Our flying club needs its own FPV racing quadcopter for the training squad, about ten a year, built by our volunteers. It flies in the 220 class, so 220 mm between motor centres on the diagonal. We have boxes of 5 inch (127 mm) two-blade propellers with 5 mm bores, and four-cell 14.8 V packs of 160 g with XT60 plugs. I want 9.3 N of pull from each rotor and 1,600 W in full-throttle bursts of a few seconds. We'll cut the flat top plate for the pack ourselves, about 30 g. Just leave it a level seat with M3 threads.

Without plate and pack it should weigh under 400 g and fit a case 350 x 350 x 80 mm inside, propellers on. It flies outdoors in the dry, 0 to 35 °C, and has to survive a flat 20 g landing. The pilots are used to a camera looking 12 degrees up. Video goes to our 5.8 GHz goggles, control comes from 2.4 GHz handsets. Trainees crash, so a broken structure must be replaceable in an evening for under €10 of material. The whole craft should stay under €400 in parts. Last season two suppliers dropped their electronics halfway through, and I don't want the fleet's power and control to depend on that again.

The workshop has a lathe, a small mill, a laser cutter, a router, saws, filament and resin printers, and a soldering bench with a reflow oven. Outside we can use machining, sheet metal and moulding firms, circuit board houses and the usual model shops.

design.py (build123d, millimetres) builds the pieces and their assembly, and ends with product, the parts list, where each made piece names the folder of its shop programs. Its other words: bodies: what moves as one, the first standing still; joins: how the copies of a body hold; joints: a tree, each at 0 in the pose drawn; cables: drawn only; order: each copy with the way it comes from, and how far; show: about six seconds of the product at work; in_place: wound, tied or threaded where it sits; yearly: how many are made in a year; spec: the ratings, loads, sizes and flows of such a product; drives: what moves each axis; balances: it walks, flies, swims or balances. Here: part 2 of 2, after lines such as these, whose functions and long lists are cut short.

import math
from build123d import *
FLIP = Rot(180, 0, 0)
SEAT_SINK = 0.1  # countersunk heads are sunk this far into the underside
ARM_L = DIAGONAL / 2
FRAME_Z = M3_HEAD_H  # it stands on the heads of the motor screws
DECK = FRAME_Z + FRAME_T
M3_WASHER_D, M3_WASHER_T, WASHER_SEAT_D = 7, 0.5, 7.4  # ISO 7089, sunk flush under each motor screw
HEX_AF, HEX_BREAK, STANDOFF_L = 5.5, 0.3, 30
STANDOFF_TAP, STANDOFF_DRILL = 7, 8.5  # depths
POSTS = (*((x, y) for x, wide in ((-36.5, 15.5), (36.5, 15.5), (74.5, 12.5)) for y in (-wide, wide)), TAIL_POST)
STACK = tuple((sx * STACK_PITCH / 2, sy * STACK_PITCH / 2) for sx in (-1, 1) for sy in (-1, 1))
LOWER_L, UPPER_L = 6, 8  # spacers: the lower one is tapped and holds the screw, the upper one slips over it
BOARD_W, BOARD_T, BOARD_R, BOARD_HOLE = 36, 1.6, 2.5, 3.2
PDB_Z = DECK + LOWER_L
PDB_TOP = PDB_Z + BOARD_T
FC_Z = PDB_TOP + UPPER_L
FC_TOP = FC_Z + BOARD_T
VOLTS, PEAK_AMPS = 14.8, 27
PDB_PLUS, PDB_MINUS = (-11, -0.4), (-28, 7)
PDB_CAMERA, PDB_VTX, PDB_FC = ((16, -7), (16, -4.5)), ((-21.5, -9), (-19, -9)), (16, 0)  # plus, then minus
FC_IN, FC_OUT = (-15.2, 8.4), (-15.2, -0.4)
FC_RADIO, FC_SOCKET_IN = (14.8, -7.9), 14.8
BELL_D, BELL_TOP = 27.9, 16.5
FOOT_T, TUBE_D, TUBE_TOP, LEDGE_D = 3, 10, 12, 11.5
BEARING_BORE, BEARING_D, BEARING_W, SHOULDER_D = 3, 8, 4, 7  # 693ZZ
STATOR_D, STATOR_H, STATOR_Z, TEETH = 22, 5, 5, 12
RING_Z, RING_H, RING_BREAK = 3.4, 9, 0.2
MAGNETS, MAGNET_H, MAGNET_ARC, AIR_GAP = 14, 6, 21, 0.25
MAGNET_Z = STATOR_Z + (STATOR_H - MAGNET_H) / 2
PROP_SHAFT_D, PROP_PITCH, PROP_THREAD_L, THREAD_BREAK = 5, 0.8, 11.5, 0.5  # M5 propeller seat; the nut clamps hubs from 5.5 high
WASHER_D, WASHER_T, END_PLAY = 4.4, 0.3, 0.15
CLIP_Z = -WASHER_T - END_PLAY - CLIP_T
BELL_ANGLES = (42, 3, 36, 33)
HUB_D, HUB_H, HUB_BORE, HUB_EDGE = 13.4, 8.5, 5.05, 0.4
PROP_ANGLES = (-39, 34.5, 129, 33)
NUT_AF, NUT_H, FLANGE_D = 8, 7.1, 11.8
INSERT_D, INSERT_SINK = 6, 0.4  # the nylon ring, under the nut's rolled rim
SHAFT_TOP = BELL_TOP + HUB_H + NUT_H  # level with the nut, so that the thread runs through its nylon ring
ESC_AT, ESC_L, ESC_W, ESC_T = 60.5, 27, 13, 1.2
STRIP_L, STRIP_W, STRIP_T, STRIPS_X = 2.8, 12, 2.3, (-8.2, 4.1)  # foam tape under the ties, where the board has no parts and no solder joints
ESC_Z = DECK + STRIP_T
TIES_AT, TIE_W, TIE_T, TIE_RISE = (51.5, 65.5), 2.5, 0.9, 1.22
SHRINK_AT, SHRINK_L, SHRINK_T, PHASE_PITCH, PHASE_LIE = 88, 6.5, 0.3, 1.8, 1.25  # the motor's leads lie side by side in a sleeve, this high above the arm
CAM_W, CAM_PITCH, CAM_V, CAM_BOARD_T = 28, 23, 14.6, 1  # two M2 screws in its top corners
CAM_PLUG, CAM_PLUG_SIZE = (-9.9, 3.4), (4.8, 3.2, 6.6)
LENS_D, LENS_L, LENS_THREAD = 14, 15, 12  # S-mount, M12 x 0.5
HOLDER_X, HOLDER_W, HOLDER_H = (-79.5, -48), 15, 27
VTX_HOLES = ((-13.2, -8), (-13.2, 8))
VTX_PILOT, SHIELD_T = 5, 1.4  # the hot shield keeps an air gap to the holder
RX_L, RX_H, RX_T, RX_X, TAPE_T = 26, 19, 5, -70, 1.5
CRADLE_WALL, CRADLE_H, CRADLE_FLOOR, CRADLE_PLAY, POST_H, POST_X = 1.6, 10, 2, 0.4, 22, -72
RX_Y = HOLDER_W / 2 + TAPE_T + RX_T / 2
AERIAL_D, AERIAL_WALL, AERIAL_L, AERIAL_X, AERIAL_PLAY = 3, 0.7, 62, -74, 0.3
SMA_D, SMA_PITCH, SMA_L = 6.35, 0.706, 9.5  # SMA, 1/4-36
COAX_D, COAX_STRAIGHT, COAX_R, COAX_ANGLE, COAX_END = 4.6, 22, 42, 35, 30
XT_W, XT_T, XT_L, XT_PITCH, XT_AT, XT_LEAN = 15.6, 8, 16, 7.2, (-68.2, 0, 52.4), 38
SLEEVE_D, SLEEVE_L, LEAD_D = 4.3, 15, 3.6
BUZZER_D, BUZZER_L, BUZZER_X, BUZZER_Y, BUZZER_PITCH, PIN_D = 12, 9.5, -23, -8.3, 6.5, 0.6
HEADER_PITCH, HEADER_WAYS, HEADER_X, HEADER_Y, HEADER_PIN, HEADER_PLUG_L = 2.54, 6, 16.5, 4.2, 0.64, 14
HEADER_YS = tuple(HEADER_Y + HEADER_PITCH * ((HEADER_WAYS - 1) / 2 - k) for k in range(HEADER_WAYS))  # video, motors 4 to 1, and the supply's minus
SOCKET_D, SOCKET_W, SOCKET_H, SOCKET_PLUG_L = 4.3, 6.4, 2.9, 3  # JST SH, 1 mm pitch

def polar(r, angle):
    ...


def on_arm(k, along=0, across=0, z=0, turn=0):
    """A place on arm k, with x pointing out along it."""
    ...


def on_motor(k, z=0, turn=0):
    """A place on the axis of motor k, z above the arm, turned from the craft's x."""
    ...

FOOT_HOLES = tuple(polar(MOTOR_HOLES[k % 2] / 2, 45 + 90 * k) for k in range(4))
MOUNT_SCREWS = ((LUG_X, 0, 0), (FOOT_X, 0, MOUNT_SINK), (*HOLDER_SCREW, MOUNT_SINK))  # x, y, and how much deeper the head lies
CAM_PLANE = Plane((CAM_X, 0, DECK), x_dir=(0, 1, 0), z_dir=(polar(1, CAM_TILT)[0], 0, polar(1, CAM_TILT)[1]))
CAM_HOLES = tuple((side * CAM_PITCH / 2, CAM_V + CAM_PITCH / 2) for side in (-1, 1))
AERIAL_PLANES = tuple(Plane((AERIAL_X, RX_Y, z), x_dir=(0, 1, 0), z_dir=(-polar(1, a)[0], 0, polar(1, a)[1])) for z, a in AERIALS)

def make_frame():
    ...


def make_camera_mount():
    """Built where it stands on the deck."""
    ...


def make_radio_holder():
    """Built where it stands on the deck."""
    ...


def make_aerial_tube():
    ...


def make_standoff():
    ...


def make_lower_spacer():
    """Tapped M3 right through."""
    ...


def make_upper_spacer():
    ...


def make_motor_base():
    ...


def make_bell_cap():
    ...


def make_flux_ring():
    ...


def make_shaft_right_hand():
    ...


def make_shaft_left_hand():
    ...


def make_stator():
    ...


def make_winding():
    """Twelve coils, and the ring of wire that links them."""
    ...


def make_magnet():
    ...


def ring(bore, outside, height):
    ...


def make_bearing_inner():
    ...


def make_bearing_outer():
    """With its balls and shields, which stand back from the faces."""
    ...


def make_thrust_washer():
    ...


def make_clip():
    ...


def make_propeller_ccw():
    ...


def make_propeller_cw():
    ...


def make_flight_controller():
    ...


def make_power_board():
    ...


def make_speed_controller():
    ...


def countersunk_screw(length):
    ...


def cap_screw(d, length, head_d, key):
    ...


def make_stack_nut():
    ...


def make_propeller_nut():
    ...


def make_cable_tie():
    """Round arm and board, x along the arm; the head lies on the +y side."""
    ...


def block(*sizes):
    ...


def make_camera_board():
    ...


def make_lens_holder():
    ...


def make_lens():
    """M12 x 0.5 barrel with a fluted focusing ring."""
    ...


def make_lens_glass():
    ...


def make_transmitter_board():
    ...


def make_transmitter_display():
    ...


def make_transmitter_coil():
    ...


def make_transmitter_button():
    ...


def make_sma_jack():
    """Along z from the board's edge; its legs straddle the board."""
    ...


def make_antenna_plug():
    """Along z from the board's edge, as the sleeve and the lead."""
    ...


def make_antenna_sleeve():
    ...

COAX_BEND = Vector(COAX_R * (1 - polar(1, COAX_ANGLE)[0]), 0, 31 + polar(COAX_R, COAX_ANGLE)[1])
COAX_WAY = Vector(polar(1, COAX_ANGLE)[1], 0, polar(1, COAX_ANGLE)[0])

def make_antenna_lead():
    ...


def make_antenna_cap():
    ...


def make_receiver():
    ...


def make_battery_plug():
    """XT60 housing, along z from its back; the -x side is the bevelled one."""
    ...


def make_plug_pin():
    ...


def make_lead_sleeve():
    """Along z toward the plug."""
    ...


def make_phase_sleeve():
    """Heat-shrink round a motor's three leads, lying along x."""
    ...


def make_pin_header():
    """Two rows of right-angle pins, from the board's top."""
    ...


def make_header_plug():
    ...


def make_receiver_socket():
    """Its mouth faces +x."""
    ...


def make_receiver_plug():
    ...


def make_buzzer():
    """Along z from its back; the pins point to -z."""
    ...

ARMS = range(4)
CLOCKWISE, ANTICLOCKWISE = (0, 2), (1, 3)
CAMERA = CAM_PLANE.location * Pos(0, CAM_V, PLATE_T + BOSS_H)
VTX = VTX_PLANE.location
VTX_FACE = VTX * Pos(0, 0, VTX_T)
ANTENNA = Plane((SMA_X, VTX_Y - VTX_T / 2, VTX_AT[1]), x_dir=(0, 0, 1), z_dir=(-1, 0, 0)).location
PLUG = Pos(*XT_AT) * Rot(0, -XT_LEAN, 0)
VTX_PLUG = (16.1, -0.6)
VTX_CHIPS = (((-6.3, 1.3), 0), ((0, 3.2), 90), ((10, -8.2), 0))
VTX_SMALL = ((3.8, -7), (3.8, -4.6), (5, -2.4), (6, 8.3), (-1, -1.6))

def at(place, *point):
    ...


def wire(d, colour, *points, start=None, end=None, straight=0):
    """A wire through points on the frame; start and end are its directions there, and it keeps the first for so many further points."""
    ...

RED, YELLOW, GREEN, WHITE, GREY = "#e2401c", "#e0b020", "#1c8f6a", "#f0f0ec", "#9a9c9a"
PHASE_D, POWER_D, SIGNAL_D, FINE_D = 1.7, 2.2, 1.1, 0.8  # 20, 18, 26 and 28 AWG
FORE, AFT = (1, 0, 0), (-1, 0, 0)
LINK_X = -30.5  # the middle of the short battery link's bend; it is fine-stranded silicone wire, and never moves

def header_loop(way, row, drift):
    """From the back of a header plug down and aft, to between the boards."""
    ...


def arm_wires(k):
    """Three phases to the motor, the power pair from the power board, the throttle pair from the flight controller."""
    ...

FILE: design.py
def deck_wires():
    down, lead, lying = tuple(Vector(at(PLUG, 0, 0, -1)) - Vector(XT_AT)), LEAD_D / 2, PDB_TOP + SIGNAL_D / 2
    plus, minus = ([at(PLUG, side * XT_PITCH / 2, 0, z) for z in (0, -SLEEVE_L)] for side in (1, -1))
    link = [polar((FC_TOP - PDB_TOP) / 2, angle) for angle in range(90, 271, 30)]
    wires = [
        wire(LEAD_D, RED, *plus, (-44, 3.6, 33.8), (-31, 7.2, 28.8), (*FC_IN, FC_TOP + lead), start=down, end=FORE, straight=1),
        wire(LEAD_D, RED, (*FC_OUT, FC_TOP + lead), *((LINK_X + x, FC_OUT[1], (FC_TOP + PDB_TOP) / 2 + lead + z) for x, z in link),
             *((x, PDB_PLUS[1], PDB_TOP + lead) for x in (LINK_X + 2.5, PDB_PLUS[0])), start=AFT, end=FORE, straight=1),
        wire(LEAD_D, "black", *minus, (-53.5, -0.6, 29.5), (-44, 1.4, 22.5), (*PDB_MINUS, PDB_TOP + lead), start=down, end=(1, 0.2, 0), straight=1),
        wire(SIGNAL_D, "black", *header_loop(HEADER_WAYS - 1, 1, 0), (23, -1, lying + 0.2), (*PDB_FC, lying), start=FORE, end=AFT)]
    camera = [at(CAMERA, CAM_PLUG[0] + u, CAM_PLUG[1] - CAM_V, -CAM_PLUG_SIZE[2]) for u in (-1.25, 0, 1.25)]
    for colour, first, pad in zip((RED, "black"), camera[::2], PDB_CAMERA):
        wires.append(wire(SIGNAL_D, colour, first, (50, first[1], 11.6), (42, pad[1] - 1.5, 18.5), (31, pad[1] - 0.5, 16), (*pad, lying), start=AFT, end=AFT))
    wires.append(wire(SIGNAL_D, YELLOW, camera[1], (50, camera[1][1] - 0.6, 10.8), (41.5, -7.5, 17.4), (39, 2, 24), (36, 9, 28.4), header_loop(0, 0, 0)[0], start=AFT, end=AFT))
    radio = [at(VTX_FACE, VTX_PLUG[0] + 1.1, VTX_PLUG[1] + v, 1.7) for v in (0, -1.25, 1.25)]
    for colour, first, pad, lane in zip((RED, "black"), radio, PDB_VTX, (-9, -7.4)):
        wires.append(wire(SIGNAL_D, colour, first, (-39.5, -11, first[2] - 1.2), (-33, lane - 0.4, lying + 0.4), (-26, lane, lying), (*pad, lying), start=FORE, end=FORE))
    wires.append(wire(SIGNAL_D, YELLOW, radio[2], (-39.5, -11.6, 21), (-33, -11.4, 17), (-24, -10.6, 16.6), (-12, -4, 17.8), (15, 1.6, 17.8), *header_loop(0, 1, -2)[::-1], start=FORE, end=AFT))
    for n, colour in enumerate(("black", RED, GREEN, YELLOW)):
        y, back, z = FC_RADIO[1] + n - 1.5, BOARD_W / 2 + SOCKET_PLUG_L, FC_TOP + 1.5
        wires.append(wire(FINE_D, colour, (back, y, z), (back + 6.5 + 0.5 * n, y - 1, 19), (back, y + 1, 10.5), (0, n, 9.5),
                          (-28, RX_Y - 3 + n * 0.5, 9.5 + n * 0.7), (RX_X + RX_L, RX_Y, DECK + 5 + n), start=FORE, end=AFT))
    for plane in AERIAL_PLANES:
        root = (RX_X - AERIAL_X) / plane.z_dir.X
        wires.append(wire(SIGNAL_D, GREY, at(plane.location, 0, 0, root), at(plane.location, 0, 0, AERIAL_L - 2)))
    return wires


if __name__ == "__main__":
    base, stator, winding, cap, flux_ring, magnet = make_motor_base(), make_stator(), make_winding(), make_bell_cap(), make_flux_ring(), make_magnet()
    inner, outer, washer, clip = make_bearing_inner(), make_bearing_outer(), make_thrust_washer(), make_clip()
    left_shaft, right_shaft, prop_cw, prop_ccw, prop_nut = make_shaft_left_hand(), make_shaft_right_hand(), make_propeller_cw(), make_propeller_ccw(), make_propeller_nut()
    standoff, lower, upper, stack_nut = make_standoff(), make_lower_spacer(), make_upper_spacer(), make_stack_nut()
    frame_screw, stack_screw, motor_screw, board_screw = countersunk_screw(10), countersunk_screw(25), cap_screw(3, 8, 5.5, 2.5), cap_screw(2, 5, 3.8, 1.5)
    esc, tape, tie, tube = make_speed_controller(), block(STRIP_L, STRIP_W, STRIP_T), make_cable_tie(), make_aerial_tube()
    chip, small_part, pin, sleeve = block(4, 3.4, 1.2), block(2.6, 1.4, 1.2), make_plug_pin(), make_lead_sleeve()
    header_plug, motor_washer, phase_sleeve = make_header_plug(), ring(3.2, M3_WASHER_D, M3_WASHER_T), make_phase_sleeve()
    assembly = Compound(children=[
        Pos(0, 0, FRAME_Z) * make_frame(),  # Frame-1
        *[Pos(x, y, DECK) * standoff for x, y in POSTS],  # Standoff
        *[Pos(x, y, FRAME_Z + SEAT_SINK) * FLIP * frame_screw for x, y in POSTS],  # Frame screw
        *[Pos(x, y, FRAME_Z + SEAT_SINK + sink) * FLIP * frame_screw for x, y, sink in MOUNT_SCREWS],  # Mount screw
        *[on_arm(k, ARM_L, 0, DECK) * base for k in ARMS],  # Motor base
        *[on_arm(k, ARM_L, 0, FRAME_Z) * Pos(x, y) * motor_washer for k in ARMS for x, y in FOOT_HOLES],  # Motor washer
        *[on_arm(k, ARM_L, 0, FRAME_Z) * Pos(x, y) * FLIP * motor_screw for k in ARMS for x, y in FOOT_HOLES],  # Motor screw
        *[on_arm(k, ARM_L, 0, DECK + STATOR_Z) * stator for k in ARMS],  # Stator
        *[on_arm(k, ARM_L, 0, DECK + STATOR_Z) * winding for k in ARMS],  # Winding
        *[on_arm(k, SHRINK_AT, 0, DECK) * phase_sleeve for k in ARMS],  # Phase sleeve
        *[on_motor(k, z) * outer for k in ARMS for z in (0, TUBE_TOP - BEARING_W)],  # Bearing outer ring
        *[on_motor(k, z) * inner for k in ARMS for z in (0, TUBE_TOP - BEARING_W)],  # Bearing inner ring
        *[on_motor(k) * left_shaft for k in CLOCKWISE],  # Shaft left hand
        *[on_motor(k) * right_shaft for k in ANTICLOCKWISE],  # Shaft right hand
        *[on_motor(k, 0, BELL_ANGLES[k]) * cap for k in ARMS],  # Bell cap
        *[on_motor(k, RING_Z) * flux_ring for k in ARMS],  # Flux ring
        *[on_motor(k, MAGNET_Z, BELL_ANGLES[k] + n * 360 / MAGNETS - MAGNET_ARC / 2) * magnet for k in ARMS for n in range(MAGNETS)],  # Magnet
        *[on_motor(k, -WASHER_T) * washer for k in ARMS],  # Thrust washer
        *[on_motor(k, CLIP_Z) * clip for k in ARMS],  # Clip
        on_motor(0, BELL_TOP, PROP_ANGLES[0]) * prop_cw,  # Rear propeller CW-1
        on_motor(1, BELL_TOP, PROP_ANGLES[1]) * prop_ccw,  # Front propeller CCW-1
        on_motor(2, BELL_TOP, PROP_ANGLES[2]) * prop_cw,  # Front propeller CW-1
        on_motor(3, BELL_TOP, PROP_ANGLES[3]) * prop_ccw,  # Rear propeller CCW-1
        *[on_motor(k, BELL_TOP + HUB_H, 20) * prop_nut for k in CLOCKWISE],  # Propeller nut left hand
        *[on_motor(k, BELL_TOP + HUB_H, 10) * prop_nut for k in ANTICLOCKWISE],  # Propeller nut right hand
        *[on_arm(k, ESC_AT + x, 0, DECK) * tape for k in ARMS for x in STRIPS_X],  # Foam tape
        *[on_arm(k, ESC_AT, 0, ESC_Z) * esc for k in ARMS],  # Speed controller
        *[on_arm(k, along, 0, 0, 180 * (k % 2)) * tie for k in ARMS for along in TIES_AT],  # Cable tie
        *[Pos(x, y, FRAME_Z + SEAT_SINK) * FLIP * stack_screw for x, y in STACK],  # Stack screw
        *[Pos(x, y, DECK) * lower for x, y in STACK],  # Lower spacer
        Pos(0, 0, PDB_Z) * make_power_board(),  # Power board-1
        *[Pos(x, y, PDB_TOP) * upper for x, y in STACK],  # Upper spacer
        Pos(0, 0, FC_Z) * make_flight_controller(),  # Flight controller-1
        *[Pos(x, y, FC_TOP) * stack_nut for x, y in STACK],  # Stack nut
        Pos(BUZZER_X, BUZZER_Y, FC_Z - PIN_D / 2) * Rot(0, -90, 0) * make_buzzer(),  # Buzzer-1
        Pos(0, 0, FC_TOP) * make_pin_header(),  # Pin header-1
        *[Pos(HEADER_X, y, FC_TOP) * header_plug for y in HEADER_YS],  # Header plug
        Pos(BOARD_W / 2, FC_RADIO[1], FC_TOP) * make_receiver_socket(),  # Receiver socket-1
        Pos(BOARD_W / 2, FC_RADIO[1], FC_TOP) * make_receiver_plug(),  # Receiver plug-1
        PLUG * make_battery_plug(),  # Battery plug-1
        *[PLUG * Pos(side * XT_PITCH / 2, 0) * pin for side in (-1, 1)],  # Plug pin
        PLUG * Pos(-XT_PITCH / 2, 0, -SLEEVE_L) * sleeve,  # Minus sleeve-1
        PLUG * Pos(XT_PITCH / 2, 0, -SLEEVE_L) * sleeve,  # Plus sleeve-1
        Location() * make_camera_mount(),  # Camera mount-1
        CAMERA * make_camera_board(),  # Camera board-1
        CAMERA * Pos(0, 0, CAM_BOARD_T) * make_lens_holder(),  # Lens holder-1
        CAMERA * Pos(0, 0, CAM_BOARD_T) * make_lens(),  # Lens-1
        CAMERA * Pos(0, 0, CAM_BOARD_T + LENS_L - 1) * make_lens_glass(),  # Lens glass-1
        CAMERA * Pos(CAM_PLUG[0], CAM_PLUG[1] - CAM_V) * FLIP * block(*CAM_PLUG_SIZE),  # Camera plug-1
        *[CAMERA * Pos(u, v - CAM_V, CAM_BOARD_T) * board_screw for u, v in CAM_HOLES],  # Board screw
        Location() * make_radio_holder(),  # Radio holder-1
        VTX * make_transmitter_board(),  # Transmitter board-1
        VTX * Pos(2.8, 0) * FLIP * block(22, 18, SHIELD_T),  # Transmitter shield-1
        VTX_FACE * Pos(-4.6, -6.3) * make_transmitter_display(),  # Transmitter display-1
        VTX_FACE * Pos(5.2, 3.6) * make_transmitter_coil(),  # Transmitter coil-1
        VTX_FACE * Pos(-6, 7.8) * make_transmitter_button(),  # Transmitter button-1
        VTX_FACE * Pos(12.6, -0.6) * block(4.8, 9, 3.4),  # Transmitter socket-1
        VTX_FACE * Pos(*VTX_PLUG, 0.2) * block(2.2, 8.2, 3),  # Transmitter plug-1
        *[VTX_FACE * Pos(*at) * Rot(0, 0, turn) * chip for at, turn in VTX_CHIPS],  # Transmitter chip
        *[VTX_FACE * Pos(*at) * small_part for at in VTX_SMALL],  # Transmitter capacitor
        ANTENNA * make_sma_jack(),  # Antenna jack-1
        *[VTX_FACE * Pos(u, v) * board_screw for u, v in VTX_HOLES],  # Board screw
        ANTENNA * make_antenna_plug(),  # Antenna plug-1
        ANTENNA * make_antenna_sleeve(),  # Antenna sleeve-1
        ANTENNA * make_antenna_lead(),  # Antenna lead-1
        ANTENNA * Plane(COAX_BEND + COAX_WAY * COAX_END, z_dir=COAX_WAY).location * make_antenna_cap(),  # Antenna cap-1
        Pos(RX_X + 11, HOLDER_W / 2 + TAPE_T / 2, DECK + 4) * block(18, TAPE_T, 12),  # Receiver tape-1
        Pos(RX_X, RX_Y, DECK + CRADLE_FLOOR) * make_receiver(),  # Receiver-1
        *[plane.location * tube for plane in AERIAL_PLANES],  # Aerial tube
    ])


def copies(name, count, first=1):
    return [f"{name}-{n}" for n in range(first, first + count)]


PROPELLERS = ("Rear propeller CW-1", "Front propeller CCW-1", "Front propeller CW-1", "Rear propeller CCW-1")
ROTORS = ("rear right", "front right", "front left", "rear left")
SHAFTS, NUTS = ([f"{name} {('left', 'right')[k % 2]} hand-{k // 2 + 1}" for k in ARMS] for name in ("Shaft", "Propeller nut"))
FROM_ABOVE, FROM_BELOW = {"from": [0, 0, 1], "travel": 45}, {"from": [0, 0, -1], "travel": 25}
FROM_FRONT, FROM_RIGHT = {"from": list(FORE), "travel": 12}, {"from": [0, -1, 0], "travel": 15}
FROM_LENS = {"from": list(CAM_PLANE.z_dir), "travel": 20}
CAMERA_UNIT = ["Camera board-1", "Lens holder-1", "Lens-1", "Lens glass-1", "Camera plug-1"]
TRANSMITTER_UNIT = [*(f"Transmitter {part}-1" for part in ("board", "shield", "display", "coil", "button", "socket", "plug")),
                    *copies("Transmitter chip", len(VTX_CHIPS)), *copies("Transmitter capacitor", len(VTX_SMALL)), "Antenna jack-1"]
ANTENNA_UNIT = ["Antenna plug-1", "Antenna sleeve-1", "Antenna lead-1", "Antenna cap-1"]
PLUG_UNIT = ["Battery plug-1", "Plug pin-1", "Plug pin-2", "Minus sleeve-1", "Plus sleeve-1"]


def magnets(k):
    return copies("Magnet", MAGNETS, k * MAGNETS + 1)


def bell(k):
    n = k + 1
    return [SHAFTS[k], f"Bell cap-{n}", f"Flux ring-{n}", *magnets(k), *copies("Bearing inner ring", 2, 2 * k + 1), f"Thrust washer-{n}", f"Clip-{n}"]


def motor(k):
    """The parts of one motor as it is bought."""
    n = k + 1
    fixed = [f"Motor base-{n}", f"Stator-{n}", f"Winding-{n}", *copies("Bearing outer ring", 2, 2 * k + 1)]
    return [*fixed, *bell(k)]


def arm_joins(k):
    holders, pair = ("Frame-1", f"Speed controller-{k + 1}"), (2 * k + 1, 2 * k + 2)
    return [[f"{part}-{i}", other, how] for part, how in (("Foam tape", "glue"), ("Cable tie", "tie")) for i in pair for other in holders]


def motor_steps(k):
    return [{"put": motor(k), **FROM_ABOVE}, {"put": [f"Phase sleeve-{k + 1}"], **FROM_ABOVE},
            {"put": copies("Motor washer", 4, 4 * k + 1), **FROM_BELOW}, {"put": copies("Motor screw", 4, 4 * k + 1), **FROM_BELOW}]


def spin(turns, seconds):
    return {"move": {name: 360 * t for name, t in zip(ROTORS, turns)}, "seconds": seconds, "steady": True}


def bought(name, finish, material, grams, **more):
    return {"bought": name, "finish": finish, "material": material, "grams": grams, **more}


def thread(male, d, pitch, z0, z1, place=(0, 0)):
    return {"male": male, "d": d, "pitch": pitch, "from": [*place, z0], "to": [*place, z1]}


ANODISED, BLACK, LIME, IVORY = "black anodised", "#1b1b1d plastic", "#62d633 plastic", "#efe9d8 plastic"
MOTOR_NAME = "brushless outrunner motor 2205, 2300 rpm/V, 16.8 V 27 A, 12 slots, 14 magnets N52SH, ball bearings 693ZZ, M5 shaft of either hand"
PROP_CW, PROP_CCW = (f"two-blade bullnose propeller 5 x 4 inch, 5 mm bore, {hand}" for hand in ("clockwise", "anticlockwise"))
PROP_THREAD = [thread(True, PROP_SHAFT_D, PROP_PITCH, SHAFT_TOP - PROP_THREAD_L, SHAFT_TOP)]
CAMERA_NAME, VTX_NAME = "FPV board camera 28 mm, 5 V 0.6 W", "video transmitter 5.8 GHz 40 channels 600 mW, 7 to 24 V 3.6 W"
ANTENNA_NAME, PLUG_NAME = "5.8 GHz antenna with SMA plug", "XT60 battery plug with sleeved 14 AWG leads, 60 A steady, 180 A in bursts"

product = {
    "name": "FPV racing quadcopter",
    "yearly": 10,
    "pieces": {
        "Frame": {"folder": "frame", "material": "ABS", "finish": BLACK},
        "Camera mount": {"folder": "camera_mount", "material": "PETG", "finish": LIME},
        "Radio holder": {"folder": "radio_holder", "material": "PETG", "finish": LIME},
        "Aerial tube": {"folder": "aerial_tube", "material": "PA6", "finish": BLACK},
        "Power board": {"folder": "power_board", "material": "FR4", "finish": BLACK},
        "Flight controller": {"folder": "flight_controller", "material": "FR4", "finish": BLACK},
        "Speed controller": {"folder": "speed_controller", "material": "FR4", "finish": BLACK},
        "Standoff": bought("hexagon standoff M3 x 30, 5.5 across flats, female both ends", ANODISED, "aluminium 6061-T6", 1.8,
                           threads=[thread(False, 3, 0.5, 0, STANDOFF_TAP), thread(False, 3, 0.5, STANDOFF_L, STANDOFF_L - STANDOFF_TAP)]),
        "Lower spacer": bought("nylon hexagon spacer M3 x 6, tapped through", BLACK, "PA6", 0.13, threads=[thread(False, 3, 0.5, 0, LOWER_L)]),
        "Upper spacer": bought("nylon hexagon spacer 3.2 x 8, plain bore", BLACK, "PA6", 0.16),
        "Motor base": bought(MOTOR_NAME, ANODISED, "aluminium 6061-T6", 4.1, threads=[thread(False, 3, 0.5, 0, FOOT_T, place) for place in FOOT_HOLES]),
        "Stator": bought(MOTOR_NAME, "#3d5c4a paint", "electrical steel M270-35A", 5.5),
        "Winding": bought(MOTOR_NAME, "copper", "copper", 3.6),
        "Bell cap": bought(MOTOR_NAME, ANODISED, "aluminium 7075-T6", 2.7),
        "Flux ring": bought(MOTOR_NAME, "#1b1b1d paint", "mild steel S235", 7.6),
        "Magnet": bought(MOTOR_NAME, "nickel", "neodymium", 0.27),
        "Shaft right hand": bought(MOTOR_NAME, "stainless steel", "stainless steel 420", 3.9, threads=PROP_THREAD),
        "Shaft left hand": bought(MOTOR_NAME, "stainless steel", "stainless steel 420", 3.9, threads=PROP_THREAD),
        "Bearing outer ring": bought(MOTOR_NAME, "steel", "bearing steel 100Cr6", 0.55),
        "Bearing inner ring": bought(MOTOR_NAME, "steel", "bearing steel 100Cr6", 0.25),
        "Thrust washer": bought(MOTOR_NAME, "brass", "brass C260", 0.02),
        "Clip": bought(MOTOR_NAME, "blackened steel", "spring steel", 0.09),
        "Phase sleeve": bought("heat-shrink sleeve 4.8, 6.5 long", "#2a2a2c plastic", "PVC", 0.04),
        "Front propeller CW": bought(PROP_CW, BLACK, "PC", 3.7),
        "Rear propeller CW": bought(PROP_CW, "#74cf4c plastic", "PC", 3.7),
        "Front propeller CCW": bought(PROP_CCW, BLACK, "PC", 3.7),
        "Rear propeller CCW": bought(PROP_CCW, "#74cf4c plastic", "PC", 3.7),
        "Propeller nut right hand": bought("flanged lock nut DIN 6926 M5", "aluminium", "aluminium 6061-T6", 0.8, threads=[thread(False, PROP_SHAFT_D, PROP_PITCH, 0, NUT_H - INSERT_SINK)]),
        "Propeller nut left hand": bought("flanged lock nut DIN 6926 M5 left hand", ANODISED, "aluminium 6061-T6", 0.8, threads=[thread(False, PROP_SHAFT_D, PROP_PITCH, 0, NUT_H - INSERT_SINK)]),
        # Frame and motor screws go in with Loctite 425, a threadlocker for plastics that spares the ABS round them; nylon and formed threads lock by their own friction
        "Frame screw": {"bought": "ISO10642 M3x10"},
        "Stack screw": {"bought": "ISO10642 M3x25"},
        # Motor screws take 0.25 N m: 420 N each, 14 MPa under the washer
        "Motor screw": {"bought": "ISO4762 M3x8", "finish": "blackened steel"},
        "Motor washer": {"bought": "ISO7089 M3", "finish": "blackened steel"},
        "Mount screw": bought("thread-forming countersunk screw DIN 7500 M3x10", "zinc steel", "bolt steel 23MnB4", 0.6, threads=[thread(True, 3, -0.5, -1.86, -10)]),
        "Board screw": bought("thread-forming cap screw DIN 7500 M2x5", "zinc steel", "bolt steel 23MnB4", 0.25, threads=[thread(True, 2, -0.4, 0, -5)]),
        "Stack nut": {"bought": "ISO4032 M3", "finish": BLACK, "material": "PA6"},
        "Cable tie": bought("cable tie 2.5 x 100", BLACK, "PA6", 0.2, flexible=True),
        "Foam tape": bought("double-sided acrylic foam tape 2.3 mm, 12 x 2.8", "dark grey rubber", "foam", 0.06),
        "Receiver tape": bought("double-sided foam tape 1.5 mm, 18 x 12", "dark grey rubber", "foam", 0.15),
        "Buzzer": bought("active magnetic buzzer 12 x 9.5 mm, pins 6.5 apart, 5 V 45 mA", BLACK, "PBT-GF30", 1.6),
        "Pin header": bought("right-angle pin header 2 x 6, 2.54 mm", "#2a2a2c plastic", "PBT-GF30", 1),
        "Header plug": bought("crimp housing with contacts 1 x 2, 2.54 mm", "#2a2a2c plastic", "PA6", 0.25),
        "Receiver socket": bought("JST SH socket SM04B", IVORY, "PA6", 0.1),
        "Receiver plug": bought("JST SH plug SHR-04", "white plastic", "PA6", 0.05),
        "Battery plug": bought(PLUG_NAME, "#efbd5c plastic", "PA6", 1.7),
        "Plug pin": bought(PLUG_NAME, "gold", "brass C360", 0.9),
        "Minus sleeve": bought(PLUG_NAME, BLACK, "PVC", 0.1),
        "Plus sleeve": bought(PLUG_NAME, "#ee5a32 plastic", "PVC", 0.1),
        "Camera board": bought(CAMERA_NAME, "#23262a plastic", "FR4", 3),
        "Lens holder": bought(CAMERA_NAME, BLACK, "ABS", 1.5, threads=[thread(False, LENS_THREAD, 0.5, 2, 8.5)]),
        "Lens": bought(CAMERA_NAME, BLACK, "ABS", 3.5, threads=[thread(True, LENS_THREAD, 0.5, 2, LENS_L - 4.5)]),
        "Lens glass": bought(CAMERA_NAME, "clear", "glass", 0.3),
        "Camera plug": bought(CAMERA_NAME, "white plastic", "PA6", 0.15),
        "Transmitter board": bought(VTX_NAME, "#12805f plastic", "FR4", 1.8),
        "Transmitter shield": bought(VTX_NAME, "tin", "nickel silver", 1.8),
        "Transmitter display": bought(VTX_NAME, "#9a9c9a plastic", "PC", 0.3),
        "Transmitter coil": bought(VTX_NAME, "#2a2a2c plastic", "ferrite", 0.4),
        "Transmitter button": bought(VTX_NAME, "tin", "stainless steel 304", 0.1),
        "Transmitter socket": bought(VTX_NAME, IVORY, "PA6", 0.2),
        "Transmitter plug": bought(VTX_NAME, "white plastic", "PA6", 0.1),
        "Transmitter chip": bought(VTX_NAME, "#2a2a2c plastic", "bakelite", 0.04),
        "Transmitter capacitor": bought(VTX_NAME, "#b08a5a plastic", "ceramic", 0.02),
        "Antenna jack": bought(VTX_NAME, "gold", "brass C360", 1.8, threads=[thread(True, SMA_D, SMA_PITCH, 3, SMA_L)]),
        "Antenna plug": bought(ANTENNA_NAME, "gold", "brass C360", 2.6, threads=[thread(False, SMA_D, SMA_PITCH, 5, SMA_L)]),
        "Antenna sleeve": bought(ANTENNA_NAME, "#2a2a2c plastic", "PVC", 0.5),
        "Antenna lead": bought(ANTENNA_NAME, f"{RED} plastic", "copper", 3.4),  # coaxial cable in a plastic jacket
        "Antenna cap": bought(ANTENNA_NAME, f"{RED} plastic", "ABS", 3.5),
        "Receiver": bought("radio receiver 2.4 GHz 16 channels with telemetry and uninverted serial output, 5 V 0.5 W", BLACK, "FR4", 3.8),
    },
    "bodies": {"frame": ["Frame-1"], **{ROTORS[k]: [*bell(k), PROPELLERS[k], NUTS[k]] for k in ARMS}},
    "joints": [{"name": ROTORS[k], "type": "hinge", "on": "frame", "moves": ROTORS[k], "at": at(on_motor(k), 0, 0, TUBE_TOP / 2), "axis": [0, 0, -1 if k in CLOCKWISE else 1]} for k in ARMS],
    # 4.15 mN m/A: 20 A rated, 27 A peak; 25,000 rpm with the propeller on
    "drives": [{"joint": ROTORS[k], "by": [f"Stator-{k + 1}", f"Flux ring-{k + 1}"], "rated": 0.083, "peak": 0.11, "speed": 150000} for k in ARMS],
    "balances": True,
    "joins": [*(join for k in ARMS for join in arm_joins(k)),
              *([part, "Flight controller-1", "solder"] for part in ("Buzzer-1", "Pin header-1", "Receiver socket-1")),
              # The plugs hold by their sprung contacts and pull off by hand
              *([plug, "Pin header-1", "press"] for plug in copies("Header plug", HEADER_WAYS)), ["Receiver plug-1", "Receiver socket-1", "press"],
              *([part, "Radio holder-1", "glue"] for part in ("Aerial tube-1", "Aerial tube-2", "Receiver tape-1")), ["Receiver-1", "Receiver tape-1", "glue"],
              ["Lens glass-1", "Lens-1", "glue"], ["Lens holder-1", "Camera board-1", "glue"]],
    # Battery rail: 3 or 4 cells, 16.8 V at most; 10 A in a hover, 60 A steady and 108 A in a burst of full throttle, which all three boards are laid out for.
    #   XT60 plus > shunts on the flight controller > power board, which damps and clamps the rail; minus > power board, and from there to the header's last plug.
    #   Like every racing craft it has no fuse, whose blowing would drop it: the controller measures current and voltage and sounds the buzzer.
    #   Each motor: three phase wires from its speed controller, which takes 20 A, and 27 A in a burst, from the power board by a red and black pair,
    #   and its throttle from the flight controller's header by a white and black pair. It brakes and senses the rotor through the phases.
    # 5 V, 1 A, from the power board: camera (red, black). 12 V, 1 A, from the power board (on 3 cells it follows the pack): video transmitter (red, black).
    # 5 V, 0.6 A, from the flight controller: receiver (four wires with its data), buzzer, and the 3.3 V regulator for processor, gyroscope, barometer, overlay and card.
    #   On the bench USB feeds this rail alone: a diode ahead of the converter keeps it off the battery rail.
    # Video: camera > header > overlay chip > header > transmitter (yellow) > SMA jack > antenna. The receiver's two aerials end free in their tubes.
    # There is no switch: the plug is the stop, and loss of signal disarms.
    "cables": [*(w for k in ARMS for w in arm_wires(k)), *deck_wires()],
    "order": [
        {"put": ["Frame-1"]},
        *(step for k in ARMS for step in motor_steps(k)),
        # Each speed controller gets its wires soldered before it is taped down
        {"put": copies("Foam tape", 8), **FROM_ABOVE}, {"put": copies("Speed controller", 4), **FROM_ABOVE}, {"put": copies("Cable tie", 8), "in_place": "tied"},
        {"put": copies("Lower spacer", 4), **FROM_ABOVE}, {"put": copies("Stack screw", 4), "from": [0, 0, -1], "travel": 30},
        {"put": ["Power board-1"], **FROM_ABOVE}, {"put": copies("Upper spacer", 4), **FROM_ABOVE},
        {"group": "controller", "steps": [{"put": ["Flight controller-1"]}, {"put": ["Pin header-1", "Receiver socket-1"], **FROM_ABOVE},
                                          {"put": ["Buzzer-1"], "from": list(AFT), "travel": 12}]},
        {"put": ["@controller"], **FROM_ABOVE}, {"put": copies("Stack nut", 4), **FROM_ABOVE},
        *({"put": [plug], **FROM_FRONT} for plug in (*copies("Header plug", HEADER_WAYS), "Receiver plug-1")),
        {"group": "camera", "steps": [{"put": ["Camera mount-1"]}, {"put": CAMERA_UNIT, **FROM_LENS}, {"put": copies("Board screw", 2), **FROM_LENS}]},
        {"put": ["@camera"], **FROM_ABOVE}, {"put": copies("Mount screw", 2), **FROM_BELOW},
        {"group": "radios", "steps": [{"put": ["Radio holder-1"]}, {"put": TRANSMITTER_UNIT, **FROM_RIGHT}, {"put": copies("Board screw", 2, 3), **FROM_RIGHT},
                                      {"put": ["Receiver tape-1"], **FROM_ABOVE}, {"put": ["Receiver-1"], **FROM_ABOVE},
                                      *({"put": [f"Aerial tube-{n}"], "from": list(plane.z_dir), "travel": 20} for n, plane in enumerate(AERIAL_PLANES, 1))]},
        {"put": ["@radios"], **FROM_ABOVE}, {"put": ["Mount screw-3"], **FROM_BELOW},
        {"put": copies("Standoff", len(POSTS)), **FROM_ABOVE}, {"put": copies("Frame screw", len(POSTS)), **FROM_BELOW},
        {"put": PLUG_UNIT, **FROM_ABOVE}, {"put": ANTENNA_UNIT, "from": list(AFT), "travel": 15},
        {"put": list(PROPELLERS), **FROM_ABOVE}, {"put": NUTS, **FROM_ABOVE}],
    "show": [spin((1, 1, 1, 1), 1), spin((4, 4, 4, 4), 1), spin((8, 6, 6, 8), 1), spin((10, 8, 10, 12), 1), spin((14, 10, 14, 14), 1), spin((15, 11, 15, 15), 1)],
    "spec": {"grams": 310,
             "volts": VOLTS, "watts": round(4 * PEAK_AMPS * VOLTS, -2),
             # Full throttle: each propeller pulls on its shaft and drags against its motor
             "loads": [*({"on": copy, "newtons": 9.3, "way": [0, 0, 1]} for copy in SHAFTS), *({"joint": name, "newton_metres": 0.11} for name in ROTORS)]},
}
